**Background**

A rental firm supplies welding cells to fabrication shops for weeks at a time. It needs a floor-standing six-axis arc welding robot arm, complete with wire feeder and torch. The firm already has the control cabinets and welding sources. Its units travel by truck, are set up by new crews each month, and get driven into fixtures.

**Goals**

- Reach 1440 mm to the wrist centre. Carry 6 kg at the tool flange, with its centre of mass up to 80 mm in front of the flange and 60 mm off its axis.
- Turn the three main axes at 150°/s or more, and the wrist axes at 300°/s or more.
- Swing at least 300° about the base. Roll the torch at least 300° either way without wrapping its cable round torch or wrist.
- Repeat within ±0.1 mm.
- After hitting an end of travel at full speed, need only cheap parts.
- Let a fitter change any motor or length of cable with the arm standing, and restore zero without measuring equipment.

**Constraints**

- 400 arms a year.
- Works price aim: 14,000 euros with feeder and torch, without cabinet and source.
- At most 180 kg with feeder and torch, without wire.
- 220 V supply, 4.3 kW of drive motors in all; IP54, among spatter and grinding dust.
- Floor plates have four M16 anchors on a 300 mm square, and two Ø12 dowels 220 mm apart, centred on one side of that square.
- Tool interface: ISO 9409-1-40-4-M6.
- Air-cooled 350 A torch. A 300 mm, 15 kg wire spool rides on the arm.
- The maker has machining, gear cutting, sheet metal, welding and paint shops, and buys castings, forgings, extrusions, mouldings, drives and electrics.

## Design

**What the load asks of the joints**

The worst static case is the arm stretched level. The flange lies 114 mm beyond the wrist centre, so the load's centre lies up to √(194² + 60²) = 203 mm from it, and 6 kg asks 6 × 9.81 × 0.203 = 11.9 N m of J5. J4 sees the same when the wrist is bent square. J6 sees 6 × 9.81 × 0.06 = 3.5 N m. At J2 every kilogram on the elbow costs 9.81 × 0.64 = 6.3 N m, so weight beyond the shoulder decides the design.

**Layout**

1. **An open chain of links.** The shoulder is 152 mm out and 430 mm up, the lower arm 640 mm, and the forearm 190 mm up and 620 mm forward. A parallel link could keep the J3 motor and reducer at the shoulder and save (2.7 + 4.3) × 6.3 = 44 N m. It adds a rod and bearings to the price, and its dead points would cut J3's 253° swing.

2. **Spool on the turret, feeder on the elbow.** A 15 kg spool above the elbow would add 94 N m to J2, so it hangs on the turret. The feeder weighs about 4.2 kg. Behind the elbow it partly balances the forearm and keeps the torch cable short.

3. **Iron below, aluminium above.** Base and turret are cast iron, which is stiff and cheap where J2 does not lift it. Lower arm, elbow, upper arm and wrist are A356-T6. J2 has no torque left for iron there.

**Joints against their loads**

4. **J1 and J2 use the same size of drive.** Each has a 1.5 kW motor and a 121:1 cycloidal reducer rated at 412 N m, 1029 peak, whose own bearings carry the link. The motor offers 4.8 × 121 = 581 N m before losses. At full stretch J2 needs an estimated 411 N m with the torch and 6 kg at the flange's face, and 6 × 9.81 × 0.08 = 5 N m more with the load's centre 80 mm further out. The torch is part of the 6 kg, though, so its own 1.0 kg at 1.54 m from J2 comes off again: 416 − 1.0 × 9.81 × 1.54 = 401 N m. A larger reducer would add mass and cost, but this one has only 11 N m to spare. Weighed parts must confirm that before release; if they don't, the links must lose mass or J2 must get the larger reducer.

5. **J3** has a 750 W motor and a smaller 121:1 unit rated at 167 N m. Payload centre at 814 mm, wrist (about 4 kg) at 650 and upper arm (about 8 kg) at 450 ask 48 + 26 + 35 = 109 N m; the J4 unit ahead of the axis and the feeder behind it nearly cancel.

6. **J4 is hollow.** A 350 W motor below the axis drives 26:62 teeth and a 50:1 strain wave unit. After 0.3 N m of drag and 80% efficiency, (0.52 × 62/26 − 0.3) × 50 × 0.8 = 37.6 N m is available; the joint is rated at 27.

7. **J5 and J6 use like 100 W motors at the fork's root.** A motor on the J5 axis would stand 98 mm out beside the wrist. T5 belts in the two cheeks bring the power forward instead. J5 has a 100:1 unit rated at 22 N m. J6 goes through mitre gears, 18:40 teeth and a hollow 30:1 unit rated at 8.8 N m. With its own motor still, J6 would turn 130 × 18/40 / 30 = 2.0° while J5 goes to 130°, so the controller corrects J6 for J5's motion.

**Keeping the torch cable off the work**

8. **The cable goes through the arm.** Strapped outside, it would wrap round the wrist as the torch rolls. Here the Ø20 cable and two motor leads pass a Ø28 liner in J4. The cable then hangs in a 490 mm loop under the fork and ends in a Ø15 pin through J6. A swivel in the torch stem lets the torch turn while the pin stands still. At J5 = 130° the loop tightens to about R63 and leans on the motor guard's rolled front. That is only three cable diameters, so the cable's maker must confirm its bending life, or the loop must grow.

9. **Other cables roll round J1.** Power, signal and weld cables lie in a trough round the base's pedestal and rise in a rolling loop. This permits ±170° with solid-shaft reducers, without paying for a large hollow one. The arm trunk is a sleeve of seven loose 6 mm leads. Its tightest bow, R48, is eight lead diameters, but would be too tight for one solid Ø20 cable.

**Surviving rental use**

10. **Soft stop pins.** J1 and J2 have Ø25 S355 pins in polyurethane buffers. The plastic moment is 25³/6 × 355 = 0.92 kN m, rising to about 1.25 as the steel hardens. A full-speed hit holds an estimated 320 J, which bends the pin about 17°. The J1 block meets it 30 mm from its root, so the turret sees about 1.25/0.03 = 42 kN. The pin is then replaced. J3's Ø20 pin is hardened and won't bend, so the load that its buffer passes to the aluminium elbow is still to be worked out.

11. **The harness plugs together.** Two junction blocks, in turret and elbow, divide the harness. Slack in the base lets the wired connector plate draw out 100 mm. Two battery cells keep the encoder positions while one is changed; each needs its own diode, so that neither drains into the other, but the board as drawn doesn't show them yet.

12. **Zero by gauge.** Two reamed Ø5 holes line up across each joint at zero. The gauge that pins them is still to be designed. The foot has two Ø12 H7 holes for the plate's dowels.

13. **Seal each unit, not the whole arm.** The base is closed by gaskets, bushes and a V-ring. Beyond it motors, plugs and gear cases are sealed separately, so cable passages can stay open.

**Making 400 a year**

- **Main castings and belt covers:** sand cast, then milled. Patterns cost far less than dies, and cores form the cable passages. Cast faces need draft and 2 mm of machining stock.
- **Reducer and motor seats** of J2 and J3: bored in one clamping, so that the pinion runs true. Both seats on the J5 axis are also bored together.
- **Elbow dome and cap:** injection moulded ABS, with draft and walls of about 3 mm.
- **Gears, shafts, trunnion and tool flange:** turned 42CrMo4; gear teeth are hobbed and hardened.
- **Adapter, liner, bore plug and torch mount:** turned 6061-T6.
- **Lid, hatch cover, brackets, plates and guard:** laser-cut S235, bent or rolled where needed, coated. Cable saddles are stainless.
- **Small pieces:** stop pins turned from S355, stem sleeve from stainless tube, gaskets die cut from foam, battery board on FR4.
- **Bought:** motors, reducers, bearings, belts, pulleys, mitre gears, seals, connectors, feeder and torch.

**Assembly and service**

1. Fit the J1 drive in the turret, lower it on the base, and screw it from below in a tilting stand.
2. Add the J2 reducer, lower arm and J2 motor.
3. Build the elbow with its J3 reducer and J4 drive; mount it and add the J3 motor.
4. Seat the upper arm, push in the liner, and screw both to J4.
5. Bench-build the wrist, set it in the fork, and add the J5 unit and trunnion.
6. Fit the wrist motors, slide on the belts, then draw the motor plates back.
7. Plug in the harness, then fit covers, spool holder, feeder and torch. Set zero with the gauge.

All six motors come out with the robot standing, once any link that could fall is propped. The brakes leave with the motors, so each robot must come with an adjustable strut, and seats for it on the links, sized for J2's 401 N m. Still to be worked out are seats that the strut can reach past the cables in any pose where a motor may fail, and the force on them. The model that follows has neither this nor stops for J4 and J5; both hold up its release.

**Check against the brief**

- Reach: met; 152 + 640 + √(190² + 620²) = 1440.5 mm. With the shoulder 150 mm out it would be 1.5 mm short, and the 2 mm add nothing to J2's load.
- Payload: to be confirmed by weighing the arm's parts, with the stops that J4 and J5 still need; at full stretch J2 needs an estimated 401 N m and is rated at 412. The static sums of the other joints fit their ratings.
- Speed: to be tested; drives are rated at 175, 175, 185, 330, 360 and 600°/s. At 330°/s the J4 motor turns at 6560 r/min, slightly above the speed of its torque rating.
- Base swing: met, 340°. Torch roll: met, 360° either way, with the cable standing still.
- Repeatability of ±0.1 mm: to be tested.
- Mass: to be tested by weighing; 156 kg estimated.
- Supply: met, 220 V; 2 × 1.5 + 0.75 + 0.35 + 2 × 0.1 = 4.3 kW.
- IP54: to be tested; it depends on many separate seals. Spatter is to be tried on the ABS covers and the torch cable, which need shields if it burns them.
- Floor and tool interfaces: met in pattern and diameters; the tool's Ø25 recess takes a spigot up to 4.5 mm long. That depth must be checked against ISO 9409-1; if it falls short, the recess must go deeper and the stem sleeve be shortened.
- Torch and spool: a 350 A torch and a hub for 300 mm spools are bought; the bracket is to be tested with 15 kg.
- End-of-travel crash: to be tested on J1 to J3, above all the force at J2, where the arm can bear nearer the pin's root as it bends. Missed on J4 and J5, which have no stops, only the controller's limits. Both need a buffered pin that is cheap to replace, sized for the axis's energy at full speed; J4 will lose some of its ±180° to it. J6 has no end to hit, since the torch's swivel turns endlessly.
- Service: missed for each motor whose link could fall, until the strut and its seats are worked out. Cable changes are provided for; zero setting is to be tried with the gauge.
- Price: not costed; quotes and shop hours must be summed against the 14,000 euros. Sand castings, solid-shaft main reducers and repeated drives serve it.
- Remaining limits: the controller narrows J3 when the arm is folded back or bowed down, and the torch cable's loop under the fork can still catch on tall clamps. The latter stays open until the fork gets a guard or sprung hanger for the loop.

design.py (build123d, millimetres) builds the pieces and their assembly, and ends with product, the parts list, where each made piece names the folder of its shop programs. Its other words: bodies: what moves as one, the first standing still; joins: how the copies of a body hold; joints: a tree, each at 0 in the pose drawn; couples: gears, screws, belts and cables; cables: drawn only; order: each copy with the way it comes from, and how far; show: about six seconds of the product at work; stands: false if it is held, hung or bolted down; mounted: what a wall, door or bench holds; yearly: how many are made in a year; spec: the ratings, loads, sizes and flows of such a product; drives: what moves each axis; tools: tool points with their payload. Part 1 of 5:

FILE: design.py
"""Six-axis arc welding robot with a hollow wrist: 1440 mm reach, 6 kg payload."""
import math
from bisect import bisect
from collections import namedtuple
from functools import cache
from itertools import accumulate

from build123d import *


# Every link is drawn with X forward, Y to its left and Z up.
SHOULDER_OUT, SHOULDER_UP = 152, 430
LOWER_ARM, ELBOW_UP, UPPER_ARM = 640, 190, 620
POSE = dict(J1=33, J2=-15, J3=15, J4=0, J5=-100, J6=0)  # J2, J3 and J5 count forward and down
# With the arm folded back, or bowed down, the controller narrows J3 by J2, so that feeder and torch stay off turret and base.
RANGE = dict(J1=(-170, 170), J2=(-75, 135), J3=(-170, 83), J4=(-180, 180), J5=(-130, 130), J6=(-360, 360))
STOCK = 2  # on the machined faces of castings
PITCH = {3: 0.5, 4: 0.7, 5: 0.8, 6: 1, 8: 1.25, 10: 1.5, 12: 1.75, 16: 1.5, 20: 1.5, 24: 1.5}  # M16, M20 and M24 are fine
CLEAR = {3: 3.4, 4: 4.5, 5: 5.5, 6: 6.6, 8: 9, 10: 11, 12: 13.5}
HEAD = {3: 5.5, 4: 7, 5: 8.5, 6: 10, 8: 13, 10: 16, 12: 18}  # ISO 4762
WASHER = {5: (5.3, 10, 1), 10: (10.5, 20, 2), 12: (13, 24, 2.5)}  # ISO 7089, hardened to 300 HV: bore, outside, thickness
WAYS = {"+X": (1, 0, 0), "-X": (-1, 0, 0), "+Y": (0, 1, 0), "-Y": (0, -1, 0), "+Z": (0, 0, 1), "-Z": (0, 0, -1)}
PLAY = 0.04  # comes off every pilot and sliding shaft

# Bought drives
Motor = namedtuple("Motor", "side pilot pilot_h pcd screw angles flange frame length shaft shaft_l key sealed")
BIG_MOTOR = Motor(110, 95, 5, 130, 8, range(45, 360, 90), 12, 118, 150, 19, 35, 6, True)
ELBOW_MOTOR = Motor(80, 70, 3, 90, 6, range(45, 360, 90), 9, 76, 98, 16, 30, 5, True)
WRIST_MOTOR = Motor(40, 30, 2.5, 46, 4, (135, 315), 5, 78, 98, 8, 25, 0, False)
ROLL_MOTOR = WRIST_MOTOR._replace(frame=120, length=140, shaft_l=30, sealed=True)  # of J4
Cycloid = namedtuple("Cycloid", "od flange pcd screw count body pilot_l output length out_screw rows dowel")
BIG_CYCLOID = Cycloid(190, 24, 175, 8, 12, 160, 16, 136, 60, 12, (26, 38), (0, 57))
ELBOW_CYCLOID = Cycloid(135, 20, 122, 6, 12, 108, 14, 92, 51, 10, (21, 25), (38, 0))
CYCLOID_RATIO, MOTOR_GAP = 121, 34  # from a reducer's seat to its motor's flange
Wave = namedtuple("Wave", "od flange pcd screw count body depth out_z output out_pcd out_screw out_angles bore shaft hub hub_pcd hub_screw ratio")
J4_WAVE = Wave(147, 11, 132, 5, 12, 115, 32.5, 25, 97, 72, 5, range(15, 360, 30), 36, 44, 54, 45, 4, 50)
J5_WAVE = Wave(79, 7, 71, 3, 8, 62, 9, 7, 54, 44, 4, (66, 90, 114, 246, 270, 294), 0, 8, 0, 0, 0, 100)
J6_WAVE = Wave(84, 7, 74, 3, 12, 64, 28.5, 20, 54, 40, 3, range(15, 360, 30), 19, 24, 32, 25.5, 3, 30)
WAVE_HUB = 7  # the input hub stands this far behind a hollow unit
DRAIN = 8  # thread of the grease plugs, which go in with sealant, and are out while grease is pumped in
SEAT_RING = 28  # bore of the O-ring between a cycloidal unit's output and its link
GROOVE = {1.5: (2, 1.1), 2: (2.7, 1.5), 3: (4, 2.3)}  # width and depth of the seat of an O-ring, by its cord, which is squeezed by a quarter
FLAT = 0.5  # depth of the flat under each set screw
RECESS = 3  # depth of the pilots on the reducers' outputs
OUTPUT_DOWEL, DOWEL_GRIP = (8, 20), 12  # clocks a link on its cycloidal unit, and leads it on to the pilot
DOWEL_LAND = 1.6  # that dowel is a diamond pin: its two lands bear along its circle, and leave the radius to the pilot
DOWEL_PLAY = 0.03  # of the hole that slides on a dowel

# End stops: pins in polyurethane buffers, which are met 1 to 3 degrees past the ranges
STOP_PIN, STOP_LENGTH, STOP_BOSS, J1_GRIP, J2_GRIP = 25, 85, 60, 42, 35
J3_PIN, J3_GRIP, J3_BOSS, BUFFER_D, BUFFER_L = 20, 30, 44, 34, 40
STOP_R, STOP_BLOCK = 200, (38, 28)  # the J1 pin hangs from the turret's nose, and meets this block on the connector box
J1_STOP = Vector(STOP_R, 0, 190)
J2_STOP = Vector(SHOULDER_OUT + 9, -30, SHOULDER_UP - 138)  # on the turret: meets the lower arm's front, or its lug
J2_LUG = [(-140, -12.5, 8), (-80, -12.5, 8), (-80, 72, 8)]
J3_STOP = Vector(77, -47, 71)  # on the elbow: meets the lower arm's front, or its back

# Base
FOOT, FOOT_T, ANCHORS, ANCHOR_D, ANCHOR_SEAT = 340, 22, 300, 18, 32  # Ø18 for M16 anchors on a 300 square, spot faced for ISO 7089 washers
JACKS, FOOT_DOWEL = 220, 12  # so far apart: M10 holes for levelling screws or eye bolts, and two H7 holes for the dowels that locate the foot
DRUM_R, BASE_H, BASE_WALL, BASE_FLOOR = 167, 160, 10, 12
SEAL_SEAT, SEAL_H = 318, 8  # seat and fitted height of the V-ring VL 325
BOX_BACK, BOX_HALF, BOX_H, BOX_ROOF, BOX_FLANGE = -285, 112, 144, 18, 16  # connector box
SLACK_X, SLACK_R, PANEL_TRAVEL = -172, 76, 100  # each cable lies in a full loop in the box, so that the wired plate draws out so far
HATCH_Y, HATCH_Z, HATCH_SIZE, HATCH_RIM = -169, 70, (90, 68), (17, 11)  # hand hole at the ties
BASE_EARTH = Vector(-130, -14, 18)  # earth screw of the casting
PEDESTAL_R, J1_OUTPUT_Z, J1_WEB, PEDESTAL_ROOM = 78, 81, 22, 116
TROUGH, TROUGH_Z, LOOP_R = dict(signal=(10, 104), power=(20, 121), weld=(18, 142)), 24, 62  # diameter and circle of the cables round J1
TIE_R, TIE_Z, TIE_ANGLES, TIE_EYE = 92, 17, (268, 284), 2.5  # two ties hold their fixed end

# Turret
TURRET_Z, PLATE_TOP, PLATE_R, ADAPTER_D = 163, 189, 170, 150
TUB_BACK, TUB_TOP, TUB_RIGHT, TUB_LEFT, TUB_WALL = -150, 290, -146, 102, 11
TUB_POCKET_Y, WELL_FRONT = -94, 70
COLUMN = [(178, 20, 162, -92, 104, 2.6, 0), (212, 26, 178, -84, 100, 2.8, 0), (256, 36, 204, -56, 92, 3.2, 0),
          (312, 50, 234, -19, 82, 4, 0), (378, 58, 251, -15, 76, 5, 0), (426, 60, 250, -14, 72, 5, 0)]
BARREL_R, SHROUD_R, BARREL_RIGHT, BARREL_STEP, BARREL_LEFT = 111, 106, -20, 28, 86
J2_OUTPUT_Y = -27
HARNESS_HOLE, WELD_HOLE, LEAD_WINDOW = (-58, -119, 48), (-8, -128, 28), (-96, 246, 44)  # place and size: each passes the plugs of its cables
BUSH_WAYS = dict(power=-5, signal=14)  # of the two trunks through the harness hole, along Y
NOTCH = [(14, 254, 26), (66, 236, 12), (116, 296, 12), (40, 330, 26)]  # by which the cables leave the turret's pocket
COLUMN_STRAP, COLUMN_STRAP_TILT, COLUMN_STRAP_W = (130, 20, 264), 17, 20

# The harness forks in a sealed block in the turret and one on the elbow. Every trunk and lead plugs in, and is changed by itself
TURRET_BLOCK, ELBOW_BLOCK, BLOCK_DEPTH = (94, 44), (34, 96), 42
PLUG_SIZE, PLUG_NOSE, PLUG_PITCH = dict(power=(36, 24, 20), signal=(28, 12, 20), trunk=(40, 24, 20), lead=(15, 15, 26)), 6, 18

# Lower arm: along it, back, front, right, left, fullness, parting
ARM_PARTING, ARM_WALL = -78, 7
ARM = [(*row, ARM_PARTING) for row in [
    (-96, -96, 96, -110, -28, 5), (12, -95, 95, -116, -28, 4.5), (80, -91, 76, -122, -30, 4), (165, -85, 53, -124, -36, 3.6),
    (290, -80, 36, -125, -41, 3.3), (430, -75, 38, -131, -48, 3.3), (545, -70, 55, -134, -54, 3.5), (626, -68, 68, -126, -56, 4), (708, -68, 68, -118, -56, 4)]]
J3_OUTPUT_Y, J2_WEB, J3_WEB = -55, 21, 17
J2_SCOOP = [(0, 0, 74), (-12, 80, 42)]
J3_SCOOP = [(-8, 552, 34), (0, LOWER_ARM, 52)]
STRAP_AT, STRAP_W = 328, 30
SADDLES, SADDLE_SPAN = [(-14, -129, 150), (-18, -137, 456)], 48
ARM_EARTH = Vector(-25, -52, 0)  # bonding screw

# Elbow
J3_BARREL_R, J3_BARREL_RIGHT = 76, -47
J4_BARREL_R, J4_BACK, J4_FRONT, J4_OUTPUT_X = 80, 96, 257, 262
J4_MOTOR_X, BULKHEAD, J4_ROOM_R = 171, 13, 71
NECK = [(0, 0, 66), (216, 146, 26), (130, 170, 22), (62, 122, -26), (-32, 80, 16)]
NECK_ROOM = [(110, 86, 10), (112, 50, 10), (156, 91, 10), (156, 152, 10), (124, 152, 10)]
NECK_RIGHT, SHELF_Z = 42, 94
DOME_Y, DOME_H, DOME_FRONT, DOME_HALF, DOME_CORNER = -84, 58, 230, 70, 36
SPOUT_END, SPOUT_WAY = (80, -113, 118), (-1, 0, -1)
SPOUT_LEAN = 5  # of its mouth, where the halves of the mould shut on each other
GLAND, GLAND_Y = 20, 78.5  # split glands, whose threaded holes pass the leads' plugs
CAP_DEPTH, CAP_HOLE, COVER_WALL, SHELL_FLANGE, COVER_FLANGE = 28, 15, 3, 4, 8
BLISTER_R, BLISTER_DEPTH = 26, 71  # of the cap, over the J4 motor
TOP_PADS, TOP_PAD_H = (125, 185), 4  # tapped M6 for the user's cable brackets

# Arm trunk, from turret to elbow, and the clips that hold it
TRUNK_D, CLIP_REACH = 20, 21
Clip = namedtuple("Clip", "link screw turn")
CLIPS = [Clip("turret", (12, TUB_POCKET_Y, LEAD_WINDOW[1] - CLIP_REACH), -90), Clip("lower arm", (7, -68, 98), 0), Clip("lower arm", (-16, -90, 552), 169), Clip("elbow", (127, DOME_Y, 134), -66)]

# Upper arm, from the J4 axis above J3
CHEEK = [(303, 19, 22), (398, -342, -350), (UPPER_ARM, 0, 50), (390, -357, 450), (315, 58, 34)]
CHEEK_IN, CHEEK_FLOOR, CHEEK_OUT, CHEEK_RIM, COVER_H, COVER_EDGE = 49, 57, 74, 8, 22, 13
ROOT = [(254, -76, 76, -76, 76, 2, 0), (276, -75, 77, -75, 75, 2.1, 0), (305, -52, 82, -71, 71, 2.8, 0), (345, -14, 84, -68, 68, 3.6, 0), (392, 14, 82, -64, 64, 4, 0)]
ROOT_FRONT, BRIDGE_FRONT, BRIDGE_UNDER = 275, 455, 82
COVER_SCREWS = [(296, 13), (296, 75), (372, 15), (440, 82), (503, -5), (520, 71), (574, -27), (586, 51), (665.5, 0)]
WRIST_MOTOR_Z, BELT_TEETH, BELT_PITCH, PULLEY_TEETH, PULLEY_Y = 52, dict(J5=109, J6=128), 5, 16, 67  # T5 belts
MOTOR_WINDOW, PLATE_W, PLATE_SPAN, PLATE_T, PLATE_SLOT = 53, 55, 68, 4, 3  # a motor plate slides in its slots to tension its belt
LEDGES, LEDGE_Y, LEDGE_Z = (369, 420), 42, 22
LINER_D, LINER_BORE, LINER_HEAD, LINER_FLANGE, LINER_FLANGE_T = 34, 28, 58, 83, 4
LINER_BACK, LINER_FRONT, LINER_SEAL, LINER_RING, BUSH_LIP = 156, ROOT_FRONT + LINER_FLANGE_T, (32, 42, 4), (52, 3), 3

# Wrist, from its centre along J6
WRIST_HALF, J6_SEAT_X, WRIST_SLOT, SLOT_END = 47, 80, (-13, 33), 22
WRIST = [(-35, -35, 35, -50, 50, 6, 0), (4, -35, 35, -50, 50, 6, 0), (30, -40, 40, -49, 49, 3.6, 0), (56, -45, 45, -45, 45, 2.2, 0), (85, -45, 45, -45, 45, 2, 0)]
NOSE_Z, NOSE_R = -60, 21
J4_TEETH, J6_TEETH, MITRE_TEETH, MITRE_BACK, BACKLASH = (62, 26), (40, 18), 20, 22.5, 0.06  # module 1
TRUNNION_PCD, TRUNNION_ANGLES, MITRE_ROOM = 38, (40, 140, 220, 320), 26
SUPPORT, SHAFT_BEARING, COUNTER_BEARING = (50, 65, 7), (8, 22, 7), (12, 24, 6)  # bore, outside, width
STEM_SEAL, COUNTER_WAY = (18, 30, 7), 24.5  # lip seal on the sleeve round the torch cable's pin; the bore that leads to the countershaft's seat
PIN_WAY = 22  # guides the collar of that pin
J4_RING, J6_RING, TRUNNION_RING, FLANGE_RING = (J4_WAVE.body, 2), (J6_WAVE.body, 1.5), (MITRE_ROOM, 1.5), (26, 1.5)  # O-rings that close the gear cases: bore, cord

# Bearing seats are k5 on their shafts and K7 or M7 in their housings; the support bearing floats in G7, since the J5 unit locates the wrist
SUPPORT_BORE, SHAFT_BORE, COUNTER_BORE = SUPPORT[1] + 0.02, SHAFT_BEARING[1] - 0.004, COUNTER_BEARING[1] - 0.012
SUPPORT_R, SHAFT_JOURNAL_R, JOURNAL_R = (SUPPORT[0] + 0.008) / 2, (SHAFT_BEARING[0] + 0.004) / 2, (COUNTER_BEARING[0] + 0.004) / 2

# Zero marks: across each joint two reamed holes line up at 0 degrees and take the pins of a gauge. Side, and place
ZERO_PIN, ZERO_DEPTH, J5_MARK = 5, 6, 20
ZERO_MARKS = {
    "base": [("+Y", 0, 165, 135)],
    "turret": [("+Y", 0, PLATE_R + 1, 172), ("+X", SHOULDER_OUT + SHROUD_R + 1, -8, SHOULDER_UP)],
    "lower arm": [("+X", 96, -62, 0), ("-X", -69, -74, LOWER_ARM)],
    "elbow": [("-X", -J3_BARREL_R - 1, 4, 0), ("+Z", 225, 0, ELBOW_UP + J4_BARREL_R + 1)],
    "upper arm": [("+Z", 268, 0, 77), ("+Z", UPPER_ARM + J5_MARK, 53, 49)],
    "wrist": [("+Z", J5_MARK, 40, 35), ("+Z", 62, 0, 46)],
    "flange": [("+Y", 0, 30.5, 4)],
}

J1_SEAT_Z = J1_OUTPUT_Z + BIG_CYCLOID.length
J2_SEAT_Y = J2_OUTPUT_Y + BIG_CYCLOID.length
J3_SEAT_Y = J3_OUTPUT_Y + ELBOW_CYCLOID.length
J4_SEAT_X = J4_OUTPUT_X - J4_WAVE.out_z
J4_OFFSET, COUNTER_Y = sum(J4_TEETH) / 2, -sum(J6_TEETH) / 2
J5_OUTPUT_Y = WRIST_HALF - RECESS
J6_OUTPUT_X = J6_SEAT_X + J6_WAVE.out_z
BELT_SPAN = {axis: (teeth - PULLEY_TEETH) * BELT_PITCH / 2 for axis, teeth in BELT_TEETH.items()}
WRIST_MOTOR_X = {axis: UPPER_ARM - math.sqrt(span**2 - WRIST_MOTOR_Z**2) for axis, span in BELT_SPAN.items()}


# ---------------------------------------------------------------- shapes that the pieces are built from

def on(way, x=0, y=0, z=0):
    """The plane through a point that looks along way."""
    return Plane((x, y, z), (0, 1, 0) if way[1] == "X" else (1, 0, 0), WAYS[way])


def ring(plane, pcd, angles, start=0):
    """Points on a bolt circle; angles is a count or a list."""
    angles = [start + 360 * k / angles for k in range(angles)] if isinstance(angles, int) else angles
    return [plane.from_local_coords((pcd / 2 * math.cos(math.radians(a)), pcd / 2 * math.sin(math.radians(a)), 0)) for a in angles]


def grid(plane, xs, ys):
    return [plane.from_local_coords((x, y, 0)) for x in xs for y in ys]


def both(*sizes):
    return [way * size for size in sizes for way in (-1, 1)]


def side_points(points, y):
    return [Vector(x, y, z) for x, z in points]


def outline(wheels, inset=0):
    """The face inside a taut line that runs anticlockwise round circles (u, v, radius); a negative radius is a hollow bend."""
    wheels = [(Vector(u, v), r - inset) for u, v, r in wheels]
    pairs = list(zip(wheels, wheels[1:] + wheels[:1]))
    normals = [math.atan2((b - a).Y, (b - a).X) - math.acos((r - s) / (b - a).length) for (a, r), (b, s) in pairs]
    rim = lambda centre, r, angle: centre + Vector(math.cos(angle), math.sin(angle)) * r
    edges = []
    for k, ((a, r), (b, s)) in enumerate(pairs):
        before, after = normals[k - 1], normals[k]
        turn = (after - before) % math.tau - (math.tau if r < 0 else 0)
        edges += [Edge.make_three_point_arc(rim(a, r, before), rim(a, r, before + turn / 2), rim(a, r, after)), Edge.make_line(rim(a, r, after), rim(b, s, after))]
    return Face(Wire(edges))


def corners(u0, u1, v0, v1, r):
    """The four circles of a rounded rectangle."""
    return [(u0 + r, v0 + r, r), (u1 - r, v0 + r, r), (u1 - r, v1 - r, r), (u0 + r, v1 - r, r)]


def block(wheels, plane, height, draft=1.5, edge=0, inset=0):
    """An outline drawn up from a plane with draft, its far edge rounded."""
    solid = Solid.extrude_taper(outline(wheels, inset), (0, 0, height), draft) if draft else Solid.extrude(outline(wheels, inset), (0, 0, height))
    return plane * (solid.fillet(edge, solid.faces().sort_by(Axis.Z)[-1].edges()) if edge else solid)


def slab(wheels, right, left, draft=1.5, edge=0, inset=0):
    """A side view drawn out to the right and the left of the parting at Y = 0."""
    return block(wheels, Plane.XZ, right, draft, edge, inset).fuse(block(wheels, Plane.XZ, left, draft, edge, inset).mirror(Plane.XZ))


def half_section(points):
    """The profile of a round piece through (radius, z) or (radius, z, fillet), to be revolved about Z."""
    face = Face(Wire.make_polygon([(p[0], 0, p[1]) for p in points]))
    for r, z, radius in (p for p in points if len(p) == 3):
        face = face.fillet_2d(radius, [face.vertices().sort_by_distance((r, 0, z))[0]])
    return face


def turned(points, plane=Plane.XY):
    return plane * Solid.revolve(half_section(points), 360, Axis.Z)


def rod(plane, d, z0, z1):
    return Solid.make_cylinder(d / 2, z1 - z0, plane.offset(z0))


def boss(plane, d, height, draft=2):
    return Solid.make_cone(d / 2, d / 2 - height * math.tan(math.radians(draft)), height, plane)


def section(x, y0, y1, z0, z1, n, mid, slope, side):
    """The outline across X at x: y0 to y1 wide at height mid, z0 to z1 high. n: 2 an ellipse, 3 full, 6 nearly square; (above, below) if they differ. Both halves lean in from mid by slope, the draft."""
    y, half, edges = (y0 + y1) / 2, (y1 - y0) / 2, []
    for high, power in zip((z1 - mid, z0 - mid), n if isinstance(n, tuple) else (n, n)):
        if abs(high) < 1e-6:
            edges.append(Edge.make_line((x, y1, mid), (x, y0, mid)))
            continue
        lean = min(slope * abs(high), 0.6 * half)
        turns = [k * math.pi / 400 for k in range(401)]
        rise = [abs(math.sin(t)) ** (2 / power) if 0 < k < 400 else 0 for k, t in enumerate(turns)]
        fine = [Vector(x, y + (half - lean * r) * math.copysign(abs(math.cos(t)) ** (2 / power), math.cos(t)), mid + high * r) for t, r in zip(turns, rise)]
        run = [0, *accumulate((b - a).length for a, b in zip(fine, fine[1:]))]
        spots = [(bisect(run, s := run[-1] * k / 12) - 1, s) for k in range(1, 12)]
        points = [fine[0], *(fine[i] + (fine[i + 1] - fine[i]) * ((s - run[i]) / (run[i + 1] - run[i])) for i, s in spots), fine[-1]]
        ways = [Vector(0, -lean, way * high).normalized() * (run[-1] / 12) for way in (1, -1)]
        edges.append(Edge.make_spline(points, ways, parameters=list(range(13)), scale=False))
    return Wire([edges[side < 0], Edge.make_line((x, y0, mid), (x, y1, mid))] if side else edges)


def rounded(s, depth, how):
    """Rows that close the end s over depth: a "dome", a barrel about "y" or "z" (which narrows at its tip, for draft), or "flat" with an edge of that radius."""
    x, y0, y1, z0, z1, n, mid = s
    y, out = (y0 + y1) / 2, []
    for f in (0.12, 0.2, 0.3, 0.4, 0.5, 0.6, 0.7, 0.8, 0.87, 0.93, 0.97, 0.99, 1):
        fy, fz = {"dome": (f, f), "y": (1, f), "z": (f, 1 - (1 - f) ** 4 * 1.3), "flat": (1, 1)}[how]
        edge = abs(depth) * (1 - f) * (how == "flat")
        out.append((x + depth * (1 - math.sqrt(1 - f * f)), y + (y0 - y) * fy + edge, y + (y1 - y) * fy - edge, mid + (z0 - mid) * fz + edge, mid + (z1 - mid) * fz - edge, n, mid))
    return out


def even(rows):
    """Rows at even steps, on curves that pass through the given ones and never overshoot them: a loft through uneven sections bulges."""
    flat = [(*r[:5], *(r[5] if isinstance(r[5], tuple) else (r[5], r[5])), r[6]) for r in rows]
    steps = [math.hypot(b[0] - a[0], max(abs(v - u) for u, v in zip(a[1:5], b[1:5]))) for a, b in zip(flat, flat[1:])]
    rates = [[(v - u) / h for u, v in zip(a, b)] for a, b, h in zip(flat, flat[1:], steps)]
    slopes = [rates[0], *([2 * p * q / (p + q) if p * q > 0 else 0 for p, q in zip(a, b)] for a, b in zip(rates, rates[1:])), rates[-1]]
    out, count = [], min(max(round(sum(steps) / 15), 20), 40)
    for i in range(count):
        s, k = i * sum(steps) / (count - 1), 0
        while k < len(steps) - 1 and s > steps[k]:
            s, k = s - steps[k], k + 1
        t, h = s / steps[k], steps[k]
        r = [(1 + 2 * t) * (1 - t) ** 2 * a + t * (1 - t) ** 2 * h * p + t * t * (3 - 2 * t) * b + t * t * (t - 1) * h * q for a, b, p, q in zip(flat[k], flat[k + 1], slopes[k], slopes[k + 1])]
        out.append((*r[:5], (r[5], r[6]), r[7]))
    return out


def laid(rows, wall, start, end, past):
    rows = [(*r[:5], r[5] if len(r) > 5 else 2.5, r[6] if len(r) > 6 else (r[3] + r[4]) / 2) for r in rows]
    if wall:
        slope = lambda k, i: (rows[min(k + 1, len(rows) - 1)][i] - rows[max(k - 1, 0)][i]) / (rows[min(k + 1, len(rows) - 1)][0] - rows[max(k - 1, 0)][0])
        rows = [(r[0], *(r[i] + wall * math.hypot(1, slope(k, i)) * (1 if i % 2 else -1) for i in range(1, 5)), *r[5:]) for k, r in enumerate(rows)]
    for way, how in ((1, start), (-1, end)):
        first, rest = (rows[0], rows[1:]) if way > 0 else (rows[-1], rows[-2::-1])
        first = (first[0] + way * (wall if how else -past * bool(wall)), *first[1:])
        rows = ((rounded(first, way * max(how[0] - wall, 1), how[1]) if how else [first]) + rest)[::way]
    return even(rows)


def body(rows, wall=0.0, start=None, end=None, side=0, past=1.0, draft=1.5, at=Plane.XY):
    """A smooth solid along X through rows (x, y0, y1, z0, z1, n, mid); n and mid may be left off; mid = z0 (a flat bottom) is for solid bodies with square or dome ends only.
    start, end: (depth, "dome", "y", "z" or "flat") closes that end inside the first or last x, round or with an edge radius, and the next row lies further in than depth; None cuts it square and leaves it open.
    With wall: the room inside, which runs past an open end. side: 1 or -1 gives only what lies above or below mid; a room then reaches 1 past it, so that a half shell is the one less the other. at: where X, Y and Z lie."""
    rows = [(*r[:6], r[6] - side * bool(wall)) for r in laid(rows, wall, start, end, past)]
    near = [(rows[max(k - 1, 0)], rows[min(k + 1, len(rows) - 1)]) for k in range(len(rows))]
    steep = [min(math.hypot(1, max(abs(b[1] - a[1]), abs(b[2] - a[2])) / (b[0] - a[0])), 4) for a, b in near]
    return Solid.make_loft([at * section(*r, math.tan(math.radians(draft)) * s, side) for r, s in zip(rows, steep)])


ALONG_Z = Plane((0, 0, 0), (0, 0, 1), (0, 1, 0))  # rows rise along Z, and give X, then Y

# Machined features. way: the side that the tool comes from; at: points on the surface where it starts.
Facing = namedtuple("Facing", "way at size above cored", defaults=[3 * STOCK, 0])  # size: a diameter, or length and width
# cored: already open (or at mouth and floor); fit: H7; long: drawn out along X; lead: a fit has a lead-in, unless it lies deep in a bore that guides
Bore = namedtuple("Bore", "way at d depth cored fit long lead", defaults=[0, False, 0, True])
Drill = namedtuple("Drill", "way at d depth flat", defaults=[False])
Ream = namedtuple("Ream", "way at d depth")
Lead = namedtuple("Lead", "way at d")  # the lead-in of a seat that is bored from its other end
Tap = namedtuple("Tap", "way at d depth")
Spigot = namedtuple("Spigot", "way at d depth")  # an outer seat with its shoulder
BackFace = namedtuple("BackFace", "way at d through")  # looks away from the tool, which reaches it through a bore
LEAD_IN, POINT = 0.5, 140  # chamfer of a fit; angle of a drill's point
RUN_OUT = 2.5  # pitches of drilled hole under a thread
REAM_STOCK, BORE_STOCK = 0.2, 0.6  # on the diameter
REAM_ROOM = 0.5  # between a reamer and the drill's cone


def drilled(plane, d, depth, flat=False):
    tip = 0 if flat else d / 2 / math.tan(math.radians(POINT / 2))
    return turned([(0, 0), (d / 2, 0), (d / 2, -depth), (0, -depth - tip)], plane)


def cutter(cut, point):
    """What one feature takes away at one of its points."""
    plane = on(cut.way, *point)
    if isinstance(cut, Facing):
        return block(corners(*both(cut.size[0] / 2, cut.size[1] / 2), 1), plane, cut.above, 0) if isinstance(cut.size, tuple) else rod(plane, cut.size, 0, cut.above)
    if isinstance(cut, Bore) and cut.long:
        return block([(u, 0, cut.d / 2) for u in both(cut.long / 2)], plane.offset(-cut.depth), cut.depth, 0)
    r = cut.d / 2
    if isinstance(cut, Spigot):
        return turned([(r, 0), (r + 10, 0), (r + 10, -cut.depth), (r, -cut.depth)], plane)
    if isinstance(cut, BackFace):
        return rod(plane, cut.d, -3 * STOCK, 0)
    if isinstance(cut, Lead):
        return turned([(0, 0), (r + LEAD_IN, 0), (r - LEAD_IN, -2 * LEAD_IN), (0, -2 * LEAD_IN)], plane)
    if isinstance(cut, Bore):
        mouth = [(r + LEAD_IN, 0), (r, -LEAD_IN)] if cut.fit and cut.lead else [(r, 0)]
        return turned([(0, 0), *mouth, (r, -cut.depth), (0, -cut.depth)], plane)
    if isinstance(cut, Tap):
        return rod(plane, cut.d, -cut.depth, 0).fuse(drilled(plane, round(cut.d - PITCH[cut.d] + 0.01, 1), cut.depth + RUN_OUT * PITCH[cut.d]))
    if isinstance(cut, Ream):
        return rod(plane, cut.d, -cut.depth, 0).fuse(drilled(plane, cut.d - REAM_STOCK, cut.depth + REAM_ROOM))
    return drilled(plane, cut.d, cut.depth, cut.flat)


def cutters(cuts):
    return [cutter(cut, point) for cut in cuts for point in cut.at]


def spot_faces(way, points, d, depth=STOCK):
    """Seats in a cast face."""
    return Bore(way, [p + Vector(WAYS[way]) * depth for p in points], d, depth)


def stop_bore(way, point, d, depth):
    return Bore(way, [point], d - 0.02, depth, fit=True)  # N7


def sealed_seat(way, point, ring_size, depth, cored=(0, 0)):
    """The seat of a pilot, with a recess at its mouth for the O-ring under the flange."""
    (d, cord), mouth = ring_size, Vector(point)
    wide, deep = GROOVE[cord]
    return [Bore(way, [mouth], d + 2 * wide, deep, cored[0]), Bore(way, [mouth - Vector(WAYS[way]) * deep], d, depth - deep, cored, True)]


def dowel_hole(way, unit, plane):
    """In the seat of a cycloidal unit; plane is the face of its output."""
    return Ream(way, [plane.from_local_coords(unit.dowel)], OUTPUT_DOWEL[0], DOWEL_GRIP)


def zero_holes(link):
    return [Ream(way, [place], ZERO_PIN, ZERO_DEPTH) for way, *place in ZERO_MARKS[link]]


def ring_seat(way, point, cored=0):
    """Squeezes the O-ring under a cycloidal unit's output by a quarter."""
    return Bore(way, [point], SEAT_RING + 4, 1.5, cored)


def clip_screws(link):
    return [clip.screw for clip in CLIPS if clip.link == link]


def output_screws(unit, plane):
    """Two rows of three on a cycloidal reducer's output."""
    return grid(plane, (-unit.rows[0], 0, unit.rows[0]), both(unit.rows[1]))


def case_screws(unit, plane):
    return ring(plane, unit.pcd, unit.count, 180 / unit.count)


def motor_screws(motor, plane):
    return ring(plane, motor.pcd, motor.angles)


# ---------------------------------------------------------------- base

PANEL = on("-X", BOX_BACK, 0, BOX_H / 2)
PANEL_SCREWS = grid(PANEL, both(BOX_HALF - 11), (-56, 0, 56))
HATCH = on("-Y", 0, HATCH_Y, HATCH_Z)
HATCH_HALF = [size / 2 + rim for size, rim in zip(HATCH_SIZE, HATCH_RIM)]
HATCH_WINDOW = corners(*both(HATCH_SIZE[0] / 2, HATCH_SIZE[1] / 2), 12)
HATCH_SCREWS = grid(HATCH, both(HATCH_HALF[0] - 8), both(HATCH_HALF[1] - 8))
J1_WEB_SCREWS = output_screws(BIG_CYCLOID, on("-Z", z=J1_OUTPUT_Z - J1_WEB))
JACK_POINTS = grid(on("-Z"), both(JACKS / 2), both(ANCHORS / 2))
J1_SUMP = 26
J1_DRAIN = Vector(J1_SUMP / 2, -PEDESTAL_R - 1, J1_OUTPUT_Z - 13)  # between two of the output's screws; a pipe leads it out through the hatch
TIE_SCREWS = ring(on("+Z", z=TIE_Z), 2 * TIE_R, TIE_ANGLES)
BASE_CUTS = [
    Facing("-Z", [((BOX_BACK + FOOT / 2) / 2, 0, 0)], (FOOT / 2 - BOX_BACK + 20, FOOT + 6)),
    spot_faces("-Z", J1_WEB_SCREWS, HEAD[BIG_CYCLOID.out_screw] + 1),
    Drill("-Z", J1_WEB_SCREWS, CLEAR[BIG_CYCLOID.out_screw], J1_WEB + 8),
    Drill("-Z", grid(on("-Z"), both(ANCHORS / 2), both(ANCHORS / 2)), ANCHOR_D, FOOT_T + 3),
    Tap("-Z", JACK_POINTS, 10, FOOT_T + 4),
    Ream("-Z", grid(on("-Z"), [ANCHORS / 2], both(JACKS / 2)), FOOT_DOWEL, FOOT_T + 2),
    spot_faces("+Z", grid(on("+Z", z=FOOT_T - STOCK), both(ANCHORS / 2), both(ANCHORS / 2)), ANCHOR_SEAT),
    Facing("+Z", [(0, 0, BASE_H)], 2 * DRUM_R + 20, cored=2 * (DRUM_R - 2 * BASE_WALL)),
    Spigot("+Z", [(0, 0, BASE_H)], SEAL_SEAT, BASE_H - TURRET_Z + SEAL_H),
    Facing("+Z", [(0, 0, J1_OUTPUT_Z + RECESS)], 2 * PEDESTAL_R + 12),
    Bore("+Z", [(0, 0, J1_OUTPUT_Z + RECESS)], BIG_CYCLOID.output, RECESS, fit=True),
    ring_seat("+Z", (0, 0, J1_OUTPUT_Z)),
    Drill("+Z", [(0, 0, J1_OUTPUT_Z)], J1_SUMP, 16.5, True),
    dowel_hole("+Z", BIG_CYCLOID, on("-Z", z=J1_OUTPUT_Z)),
    Drill("+Z", [BASE_EARTH + (0, 0, STOCK)], 26, STOCK, True),  # bright metal under the earth lug
    Tap("-X", PANEL_SCREWS, 5, 11),
    Tap("-Y", HATCH_SCREWS, 5, 11),
    Drill("-Y", [J1_DRAIN], 6, PEDESTAL_R + 4),
    Tap("-Y", [J1_DRAIN], DRAIN, 13),
]
BASE_HOLES = [Tap("+Z", TIE_SCREWS, 6, 9.5), Tap("+Z", [BASE_EARTH], 6, 11), *zero_holes("base")]


@cache
def base_outside():
    floor, top = on("+Z", z=-STOCK), BASE_H + STOCK
    with BuildPart() as base:
        add(block(corners(*both(FOOT / 2, FOOT / 2), 14), floor, FOOT_T + STOCK, edge=3))
        revolve(half_section([(0, 1), (DRUM_R, 1), (DRUM_R - 3.5, top), (0, top)]), Axis.Z)
        add(block(corners(BOX_BACK - 6, -90, *both(BOX_HALF + 2), 10), floor, BOX_H + STOCK, 1.2, 6))
        add(block(corners(*both(HATCH_HALF[0] + 6), HATCH_Y - 6, -120, 8), floor, HATCH_Z + HATCH_HALF[1] + 9, 1.2, 5))
        add(block(corners(*both(STOP_BLOCK[0] / 2, STOP_BLOCK[1] / 2), 4), on("+Z", -STOP_R, 0, BOX_H - 1), BASE_H - BOX_H + 1, 1, 1.5))
        fillet([edge for edge in base.edges().filter_by_position(Axis.Z, BOX_H - 0.1, BOX_H + 0.1) if (edge.center() - (-STOP_R, 0, BOX_H)).length < STOP_BLOCK[1]], 3)
    return base.part


@cache
def base_cores():
    """The trough round the pedestal with the connector box and the hand hole, and the room for the screw heads under the pedestal."""
    inner, top, under = DRUM_R - BASE_WALL, J1_OUTPUT_Z + RECESS + STOCK, J1_OUTPUT_Z - J1_WEB - STOCK
    with BuildPart() as trough:
        revolve(half_section([(0, top), (PEDESTAL_R, top, 3), (PEDESTAL_R + 2, BASE_FLOOR, 6), (inner, BASE_FLOOR, 6), (inner - 4.5, BASE_H + 40), (0, BASE_H + 40)]), Axis.Z)
        add(block(corners(*both(BOX_HALF - 20), BASE_FLOOR + 3, BOX_H - BOX_ROOF, 12), on("+X", BOX_BACK - 20), 20 + BOX_FLANGE, 0))
        add(block(corners(*both(BOX_HALF - BASE_WALL), BASE_FLOOR, BOX_H - BOX_ROOF, 8), on("+X", BOX_BACK + BOX_FLANGE), -BOX_BACK - BOX_FLANGE - 100, 0))
        add(block(corners(BOX_BACK - 40, BOX_BACK, *both(BOX_HALF + 8), 1), on("+Z", z=-STOCK), BOX_H + 8, 0))  # forms the seat of the gasket
        add(block(HATCH_WINDOW, HATCH.offset(-30), 40, 0))
        add(block(corners(*both(HATCH_HALF[0] + 10), HATCH_Y - 30, HATCH_Y, 1), on("+Z", z=-STOCK), HATCH_Z + HATCH_HALF[1] + 14, 0))  # forms the seat of the hatch
        add(boss(on("+Z", BASE_EARTH.X, BASE_EARTH.Y, BASE_FLOOR - 1), 22, BASE_EARTH.Z + STOCK - BASE_FLOOR + 1), mode=Mode.SUBTRACT)
        add([boss(on("+Z", p.X, p.Y, BASE_FLOOR - 1), 14, TIE_Z - BASE_FLOOR + 1) for p in TIE_SCREWS], mode=Mode.SUBTRACT)
    return [trough.part, turned([(0, -32), (PEDESTAL_ROOM / 2 - 2, -32), (PEDESTAL_ROOM / 2 + 2, -STOCK), (PEDESTAL_ROOM / 2 + 1, under, 3), (0, under)])]


def casting(outside, cores, cuts):
    """A casting less its cores, with its faces, seats and holes machined."""
    with BuildPart() as piece:
        add(outside)
        for room in cores + cutters(c for c in cuts if isinstance(c, Facing)):
            add(room, mode=Mode.SUBTRACT)
        add(cutters(c for c in cuts if not isinstance(c, Facing)), mode=Mode.SUBTRACT)
    return piece.part


def make_base():
    return casting(base_outside(), base_cores(), BASE_CUTS + BASE_HOLES)


# ---------------------------------------------------------------- turret

def j2_plane(way, y):
    return on(way, SHOULDER_OUT, y, SHOULDER_UP)


TUB = [(TUB_BACK + 22, PLATE_TOP + 15, 22), (84, PLATE_TOP + 19, 26), (30, TUB_TOP - 26, 26), (TUB_BACK + 22, TUB_TOP - 22, 22)]
tub = lambda rise: [(x, z + rise * (k < 2), r) for k, (x, z, r) in enumerate(TUB)]  # with its lower edge raised
TUB_SCREWS = [(-136, 200), (-136, 275), (-40, 279), (30, 198), (95, 204)]
BRACKET_SCREWS = side_points([(x, z) for x in (-124, -64) for z in (215, 262)], TUB_LEFT)
NOSE_FRONT, NOSE_UNDER, NOSE_TOP = STOP_R + STOP_BOSS / 2, J1_STOP.Z - STOCK, J1_STOP.Z + J1_GRIP
STOP_NOSE = [(136, 178, 6), (161, 178, 6), (173, NOSE_UNDER - 5, -5), *corners(150, NOSE_FRONT, NOSE_UNDER, NOSE_TOP, 6)[1:]]  # runs through the column's wall into the plate
J2_MOTOR_Y = J2_SEAT_Y + MOTOR_GAP
J2_NIPPLES = ring(j2_plane("+Y", J2_MOTOR_Y), 132, (0, 90))
J1_JUNCTION = on("-Y", -81, TUB_POCKET_Y, LEAD_WINDOW[1])
J1_JUNCTION_SCREWS = [J1_JUNCTION.from_local_coords(p) for p in ((-42, -16), (28, 16))]
TURRET_CUTS = [
    Facing("-Z", [(0, 0, TURRET_Z)], 2 * PLATE_R + 20, 8, ADAPTER_D - 2 * STOCK),
    Bore("-Z", [(0, 0, TURRET_Z)], ADAPTER_D, PLATE_TOP - TURRET_Z + 6, ADAPTER_D - 2 * STOCK, True),
    Tap("-Z", case_screws(BIG_CYCLOID, on("-Z", z=TURRET_Z)), BIG_CYCLOID.screw, 17),
    spot_faces("-Z", [J1_STOP], BUFFER_D + 6),
    stop_bore("-Z", J1_STOP, STOP_PIN, J1_GRIP + 0.5),
    *[Bore("-Z", [(x, y, TURRET_Z)], d, PLATE_TOP - TURRET_Z + 10) for x, y, d in (HARNESS_HOLE, WELD_HOLE)],
    Facing("-Y", [j2_plane("-Y", BARREL_RIGHT).origin], 2 * SHROUD_R + 2, cored=BIG_CYCLOID.od - 3),
    Bore("-Y", [j2_plane("-Y", BARREL_RIGHT).origin], BIG_CYCLOID.od + 3, J2_SEAT_Y - BARREL_RIGHT, (BIG_CYCLOID.od - 2, BIG_CYCLOID.body - 2 * STOCK)),
    Bore("-Y", [j2_plane("-Y", J2_SEAT_Y).origin], BIG_CYCLOID.body, BIG_CYCLOID.pilot_l + 2, (BIG_CYCLOID.body - 2 * STOCK, BIG_MOTOR.pilot - 2 * STOCK), True),
    # the motor's pilot is bored in one clamping with the reducer's seat
    Bore("-Y", [j2_plane("-Y", J2_SEAT_Y + BIG_CYCLOID.pilot_l + 2).origin], BIG_MOTOR.pilot, MOTOR_GAP - BIG_CYCLOID.pilot_l + 1, BIG_MOTOR.pilot - 2 * STOCK, True, lead=False),
    Tap("-Y", case_screws(BIG_CYCLOID, j2_plane("-Y", J2_SEAT_Y)), BIG_CYCLOID.screw, 19),
    spot_faces("-Y", [J2_STOP], BUFFER_D + 12, 22),
    stop_bore("-Y", J2_STOP, STOP_PIN, J2_GRIP),
    Facing("-Y", [(-20, TUB_RIGHT, PLATE_TOP + 55)], (272, 108)),
    Tap("-Y", side_points(TUB_SCREWS, TUB_RIGHT), 5, 11),
    Bore("-Y", [(LEAD_WINDOW[0], TUB_POCKET_Y - 1, LEAD_WINDOW[1])], LEAD_WINDOW[2], TUB_WALL + 3),
    Tap("-Y", J1_JUNCTION_SCREWS, 4, TUB_WALL + 2),
    Tap("-Y", clip_screws("turret"), 6, TUB_WALL + 4),
    Bore("+Y", [j2_plane("+Y", J2_MOTOR_Y + STOCK).origin], 152, STOCK, BIG_MOTOR.pilot - 2 * STOCK),
    Lead("+Y", [j2_plane("+Y", J2_MOTOR_Y).origin], BIG_MOTOR.pilot),
    Tap("+Y", motor_screws(BIG_MOTOR, j2_plane("+Y", J2_MOTOR_Y)), BIG_MOTOR.screw, 10),  # blind, to keep the grease in
    Tap("+Y", J2_NIPPLES, 6, 18),
    Facing("+Y", [(-94, TUB_LEFT, 238)], (92, 80)),
    Tap("+Y", BRACKET_SCREWS, 8, 17),
]


@cache
def turret_outside():
    low = TURRET_Z - STOCK
    pocket = on("+Y", y=TUB_RIGHT - STOCK - 1)
    depth = TUB_POCKET_Y - pocket.origin.Y
    flipped = lambda wheels: [(u, -v, r) for u, v, r in reversed(wheels)]
    with BuildPart() as turret:
        revolve(half_section([(0, low - 5), (PLATE_R, low - 5), (PLATE_R, PLATE_TOP - 5, 6), (0, PLATE_TOP + 1)]), Axis.Z)
        add(slab(corners(-200, 200, low - 3.5, 250, 2), 200, 200, 1.1), mode=Mode.INTERSECT)  # draft of the underside
        add(block(tub(-9), Plane.XZ, -TUB_RIGHT + STOCK, 1.2))
        add(mirror(block(tub(-9), Plane.XZ, TUB_LEFT - 2, 1.2, 14), Plane.XZ, mode=Mode.PRIVATE))
        add(block(corners(-136, -52, -274, -203, 10), on("+Y", y=TUB_LEFT - 14), 14 + STOCK))  # pad of the spool bracket
        add(body(COLUMN, at=ALONG_Z))
        add(turned([(0, BARREL_RIGHT - STOCK), (SHROUD_R - 1, BARREL_RIGHT - STOCK), (SHROUD_R, 0), (SHROUD_R - 1, BARREL_STEP), (0, BARREL_STEP)], j2_plane("+Y", 0)))
        add(turned([(0, 0), (BARREL_R, 0), (BARREL_R - 2, BARREL_LEFT, 12), (0, BARREL_LEFT)], j2_plane("+Y", 0)))
        add(slab(STOP_NOSE, STOP_BOSS / 2, STOP_BOSS / 2, 2, 4))
        add(boss(on("-Y", *J2_STOP).offset(-24), STOP_BOSS + 1, 24 + STOCK))
        with BuildPart(mode=Mode.SUBTRACT):  # cable pocket
            add(block(flipped(TUB), pocket, depth, 2, 5, TUB_WALL))
            add(block(flipped(NOTCH), pocket, depth - 1, 2, 5))
            add([boss(on("-Y", x, TUB_POCKET_Y + 1, z), 19, depth + 2, 1) for x, z in TUB_SCREWS], mode=Mode.SUBTRACT)
    return turret.part


@cache
def turret_cores():
    """The well of the J1 motor with the hollow of the column, and the seat of the J2 drive."""
    unit, bore = BIG_CYCLOID, ADAPTER_D / 2 - STOCK
    with BuildPart() as well:
        add(slab(corners(TUB_BACK + TUB_WALL, WELL_FRONT, PLATE_TOP + 3, 340, 12), -TUB_POCKET_Y - TUB_WALL, TUB_LEFT - 13, 1, 8))
        add(body([(198, 32, 160, -76, 92, 2.7, 0), (224, 36, 173, -67, 88, 2.9, 0), (258, 45, 194, -43, 82, 3.2, 0), (306, 58, 216, -12, 72, 3.6, 0)], start=(6, "flat"), end=(6, "flat"), at=ALONG_Z))
        revolve(half_section([(0, TURRET_Z - 46), (bore, TURRET_Z - 42), (bore, PLATE_TOP + 12), (0, PLATE_TOP + 12)]), Axis.Z)
        add([boss(on("+Y", *J2_STOP).offset(-22), STOP_BOSS + 2, 22 + J2_GRIP + 8), slab(STOP_NOSE, STOP_BOSS / 2, STOP_BOSS / 2, 2, 4)], mode=Mode.SUBTRACT)
    wide, seat, pilot, floor = unit.od / 2 - 1, unit.body / 2 - STOCK, BIG_MOTOR.pilot / 2 - STOCK, J2_SEAT_Y + unit.pilot_l
    drive = [(0, BARREL_RIGHT - 34), (wide - 3, BARREL_RIGHT - 34), (wide, BARREL_RIGHT - STOCK), (wide, J2_SEAT_Y - STOCK), (seat, J2_SEAT_Y - STOCK), (seat, floor), (pilot, floor),
             (pilot, J2_MOTOR_Y + STOCK), (80, J2_MOTOR_Y + STOCK, 3), (82, BARREL_LEFT), (79, BARREL_LEFT + 30), (0, BARREL_LEFT + 30)]
    return [well.part, turned(drive, j2_plane("+Y", 0))]


def make_turret():
    return casting(turret_outside(), turret_cores(), TURRET_CUTS + zero_holes("turret"))


# ---------------------------------------------------------------- lower arm

J2_PAD_Y, J3_PAD_Y = J2_OUTPUT_Y + RECESS, J3_OUTPUT_Y + RECESS
SUMP_D, SUMP_DEPTH = 20, 6  # reliefs round the threads in the two seats
J2_WEB_SCREWS = output_screws(BIG_CYCLOID, on("-Y", y=J2_OUTPUT_Y - J2_WEB))
J3_WEB_SCREWS = output_screws(ELBOW_CYCLOID, on("-Y", 0, J3_OUTPUT_Y - J3_WEB, LOWER_ARM))
SADDLE_SCREWS = [Vector(x + u, y, z) for x, y, z in SADDLES for u in both(SADDLE_SPAN / 2)]
ARM_DRAINS = [Vector(0, J2_OUTPUT_Y - J2_WEB - STOCK, 0), Vector(0, J3_OUTPUT_Y - J3_WEB - STOCK, LOWER_ARM)]
ARM_JACKS = [ARM_DRAINS[0] + (x, 0, 0) for x in both(50)]  # threads for pushing the arm off its pilot
LOWER_ARM_CUTS = [
    Facing("+Y", [(0, J2_PAD_Y, 0)], 176),
    Bore("+Y", [(0, J2_PAD_Y, 0)], BIG_CYCLOID.output, RECESS, fit=True),
    Facing("+Y", [(0, J3_PAD_Y, LOWER_ARM)], 122),
    Bore("+Y", [(0, J3_PAD_Y, LOWER_ARM)], ELBOW_CYCLOID.output, RECESS, fit=True),
    ring_seat("+Y", (0, J2_OUTPUT_Y, 0), SUMP_D),
    ring_seat("+Y", (0, J3_OUTPUT_Y, LOWER_ARM), SUMP_D),
    Bore("+Y", [p + (0, J2_WEB, 0) for p in J2_WEB_SCREWS], CLEAR[BIG_CYCLOID.out_screw], J2_WEB + 3),
    Bore("+Y", [p + (0, J3_WEB, 0) for p in J3_WEB_SCREWS], CLEAR[ELBOW_CYCLOID.out_screw], J3_WEB + 3),
    spot_faces("-Y", J2_WEB_SCREWS, WASHER[BIG_CYCLOID.out_screw][1] + 3),
    spot_faces("-Y", J3_WEB_SCREWS, WASHER[ELBOW_CYCLOID.out_screw][1] + 3),
    spot_faces("-Y", [ARM_EARTH], 20),
    Facing("-Y", SADDLES, (SADDLE_SPAN + 22, 22)),
]
ARM_PORTS = Tap("-Y", ARM_DRAINS + ARM_JACKS, DRAIN, J2_WEB + 10)
ARM_HOLES = [Tap("-Y", SADDLE_SCREWS, 5, 10), Tap("-Y", [*clip_screws("lower arm"), ARM_EARTH], 6, 12), *zero_holes("lower arm"),
             dowel_hole("+Y", BIG_CYCLOID, on("-Y", y=J2_OUTPUT_Y)), dowel_hole("+Y", ELBOW_CYCLOID, on("-Y", 0, J3_OUTPUT_Y, LOWER_ARM))]


@cache
def lower_arm_outside():
    with BuildPart() as arm:
        add(body(ARM, start=(96, "z"), end=(68, "z"), at=ALONG_Z))
        add(boss(on("+Y", y=ARM_PARTING + 20), 174, J2_PAD_Y + STOCK - ARM_PARTING - 20))
        add(boss(on("+Y", 0, ARM_PARTING + 4, LOWER_ARM), 120, J3_PAD_Y + STOCK - ARM_PARTING - 4))
        add(Pos(0, ARM_PARTING, 0) * slab(J2_LUG, 10, 30, 2, 4))
        for x, y, z in SADDLES:
            add(block([(u, 0, 10) for u in both(SADDLE_SPAN / 2)], on("-Y", x, y + 20, z), 20 + STOCK, 4))
        for p in ARM_DRAINS + ARM_JACKS:
            seat = J3_OUTPUT_Y if p.Z else J2_OUTPUT_Y
            add(boss(on("+Y", p.X, seat - SUMP_DEPTH, p.Z), SUMP_D, 2 * SUMP_DEPTH + STOCK, -10), mode=Mode.SUBTRACT)
    return arm.part


@cache
def lower_arm_cores():
    """The two cable recesses and the tunnel between them."""
    tunnel = [(96, -58, 36, -112, -53, 3, ARM_PARTING), (165, -76, 44, -114, -44, 3.4, ARM_PARTING),
              *[(s, a + ARM_WALL, b - ARM_WALL, c + ARM_WALL, d - ARM_WALL, n, mid) for s, a, b, c, d, n, mid in ARM[4:6]], (520, -60, 40, -126, -62, 3.2, ARM_PARTING), (566, -44, 30, -121, -76, 3, ARM_PARTING)]
    with BuildPart() as core:
        add(body(tunnel, start=(8, "flat"), end=(8, "flat"), at=ALONG_Z))
        for scoop, floor in ((J2_SCOOP, J2_OUTPUT_Y - J2_WEB - STOCK), (J3_SCOOP, J3_OUTPUT_Y - J3_WEB - STOCK)):
            recess = block(scoop, on("-Y", y=floor), 165 + floor, 1, inset=-1)
            add(recess.fillet(5, recess.faces().sort_by(Axis.Y)[-1].edges()))
        add([boss(on("+Y", *p), 16, 22, -3) for p in [*clip_screws("lower arm"), ARM_EARTH - (0, STOCK, 0)]], mode=Mode.SUBTRACT)
    return [core.part]


def make_lower_arm():
    return casting(lower_arm_outside(), lower_arm_cores(), [*LOWER_ARM_CUTS, ARM_PORTS, *ARM_HOLES])


# ---------------------------------------------------------------- elbow

def j4_plane(way, x):
    return on(way, x, 0, ELBOW_UP)


J3_MOTOR_Y = J3_SEAT_Y + MOTOR_GAP

J3_NIPPLES = ring(on("+Y", y=J3_MOTOR_Y), 96, (0, 90))
J4_MOTOR = on("+X", J4_MOTOR_X, 0, ELBOW_UP - J4_OFFSET).rotated((45, 0, 0))
DOME = corners(J4_BACK + 2, DOME_FRONT, ELBOW_UP - DOME_HALF, ELBOW_UP + DOME_HALF, DOME_CORNER)
DOME_SCREWS = [(x, ELBOW_UP + z) for x, z in ((114, 54), (164, 62), (214, 54), (214, -54), (164, -62))]
J3_JUNCTION = on("-Y", 189, DOME_Y, ELBOW_UP)
J3_JUNCTION_SCREWS = grid(J3_JUNCTION, [8], both(40))
CAP_SCREWS = ring(j4_plane("-X", J4_BACK), 152, 4, 45)
SHELF_SCREWS = grid(on("+Z", z=SHELF_Z), (-26, 16), (-16, 10))
LEAD_HOLES = [Vector(x, GLAND_Y, ELBOW_UP) for x in (116, 152)]
J4_PORTS = ring(j4_plane("+X", J4_MOTOR_X + BULKHEAD), 76, (0, 90, 180))  # for the grease of the J4 gears
ELBOW_CUTS = [
    Facing("-Y", [(0, J3_BARREL_RIGHT, 0)], 2 * J3_BARREL_R + 20, cored=ELBOW_CYCLOID.od - 3),
    Bore("-Y", [(0, J3_BARREL_RIGHT, 0)], ELBOW_CYCLOID.od + 3, J3_SEAT_Y - J3_BARREL_RIGHT, (ELBOW_CYCLOID.od - 2, ELBOW_CYCLOID.body - 2 * STOCK)),
    Bore("-Y", [(0, J3_SEAT_Y, 0)], ELBOW_CYCLOID.body, ELBOW_CYCLOID.pilot_l + 2, (ELBOW_CYCLOID.body - 2 * STOCK, ELBOW_MOTOR.pilot - 2 * STOCK), True),
    # the motor's pilot is bored in one clamping with the reducer's seat
    Bore("-Y", [(0, J3_SEAT_Y + ELBOW_CYCLOID.pilot_l + 2, 0)], ELBOW_MOTOR.pilot, MOTOR_GAP - ELBOW_CYCLOID.pilot_l + 1, ELBOW_MOTOR.pilot - 2 * STOCK, True, lead=False),
    Tap("-Y", case_screws(ELBOW_CYCLOID, on("-Y", y=J3_SEAT_Y)), ELBOW_CYCLOID.screw, 17),
    spot_faces("-Y", [J3_STOP], J3_BOSS + 4),
    stop_bore("-Y", J3_STOP, J3_PIN, J3_GRIP),
    Facing("-Y", [((J4_BACK + DOME_FRONT) / 2, DOME_Y, ELBOW_UP)], (DOME_FRONT - J4_BACK + 8, 2 * DOME_HALF + 8)),
    Tap("-Y", side_points(DOME_SCREWS, DOME_Y), 4, 10),
    Tap("-Y", J3_JUNCTION_SCREWS, 4, 10),
    Tap("-Y", clip_screws("elbow"), 6, 12),
    Facing("+Y", [(0, J3_MOTOR_Y, 0)], 2 * J3_BARREL_R + 4, cored=ELBOW_MOTOR.pilot - 2 * STOCK),
    Lead("+Y", [(0, J3_MOTOR_Y, 0)], ELBOW_MOTOR.pilot),
    Tap("+Y", motor_screws(ELBOW_MOTOR, on("+Y", y=J3_MOTOR_Y)), ELBOW_MOTOR.screw, 12.5),  # blind, to keep the grease in
    Tap("+Y", J3_NIPPLES, 6, 20),
    Bore("+Y", [p + (0, STOCK, 0) for p in LEAD_HOLES], GLAND + 8, STOCK),
    Tap("+Y", LEAD_HOLES, GLAND, 12),
    Facing("+X", [j4_plane("+X", J4_FRONT).origin], 2 * J4_BARREL_R + 20, cored=J4_WAVE.od - 4),
    Bore("+X", [j4_plane("+X", J4_FRONT).origin], J4_WAVE.od + 2, J4_FRONT - J4_SEAT_X, (J4_WAVE.od - 3, J4_WAVE.body - 2 * STOCK)),
    *sealed_seat("+X", j4_plane("+X", J4_SEAT_X).origin, J4_RING, J4_WAVE.depth + 1, (J4_WAVE.body - 2 * STOCK,) * 2),
    Tap("+X", case_screws(J4_WAVE, j4_plane("+X", J4_SEAT_X)), J4_WAVE.screw, 12),
    Tap("+X", J4_PORTS, DRAIN, BULKHEAD + STOCK + 3),
    Bore("+X", [j4_plane("+X", J4_MOTOR_X + BULKHEAD).origin], LINER_SEAL[1], LINER_SEAL[2], 38, True),
    Facing("-X", [j4_plane("-X", J4_BACK).origin], 2 * J4_BARREL_R + 4, 14, 2 * J4_ROOM_R),
    Tap("-X", CAP_SCREWS, 4, 10),
    Bore("-X", [J4_MOTOR.origin - (STOCK, 0, 0)], 53, STOCK),
    Bore("-X", [J4_MOTOR.origin], ROLL_MOTOR.pilot, BULKHEAD + 1, fit=True),
    Tap("-X", motor_screws(ROLL_MOTOR, J4_MOTOR), ROLL_MOTOR.screw, 8.5),  # blind, to keep the grease in
    Facing("+Z", [(-12, -6, SHELF_Z)], (80, 84)),
    Tap("+Z", SHELF_SCREWS, 8, 14),
]
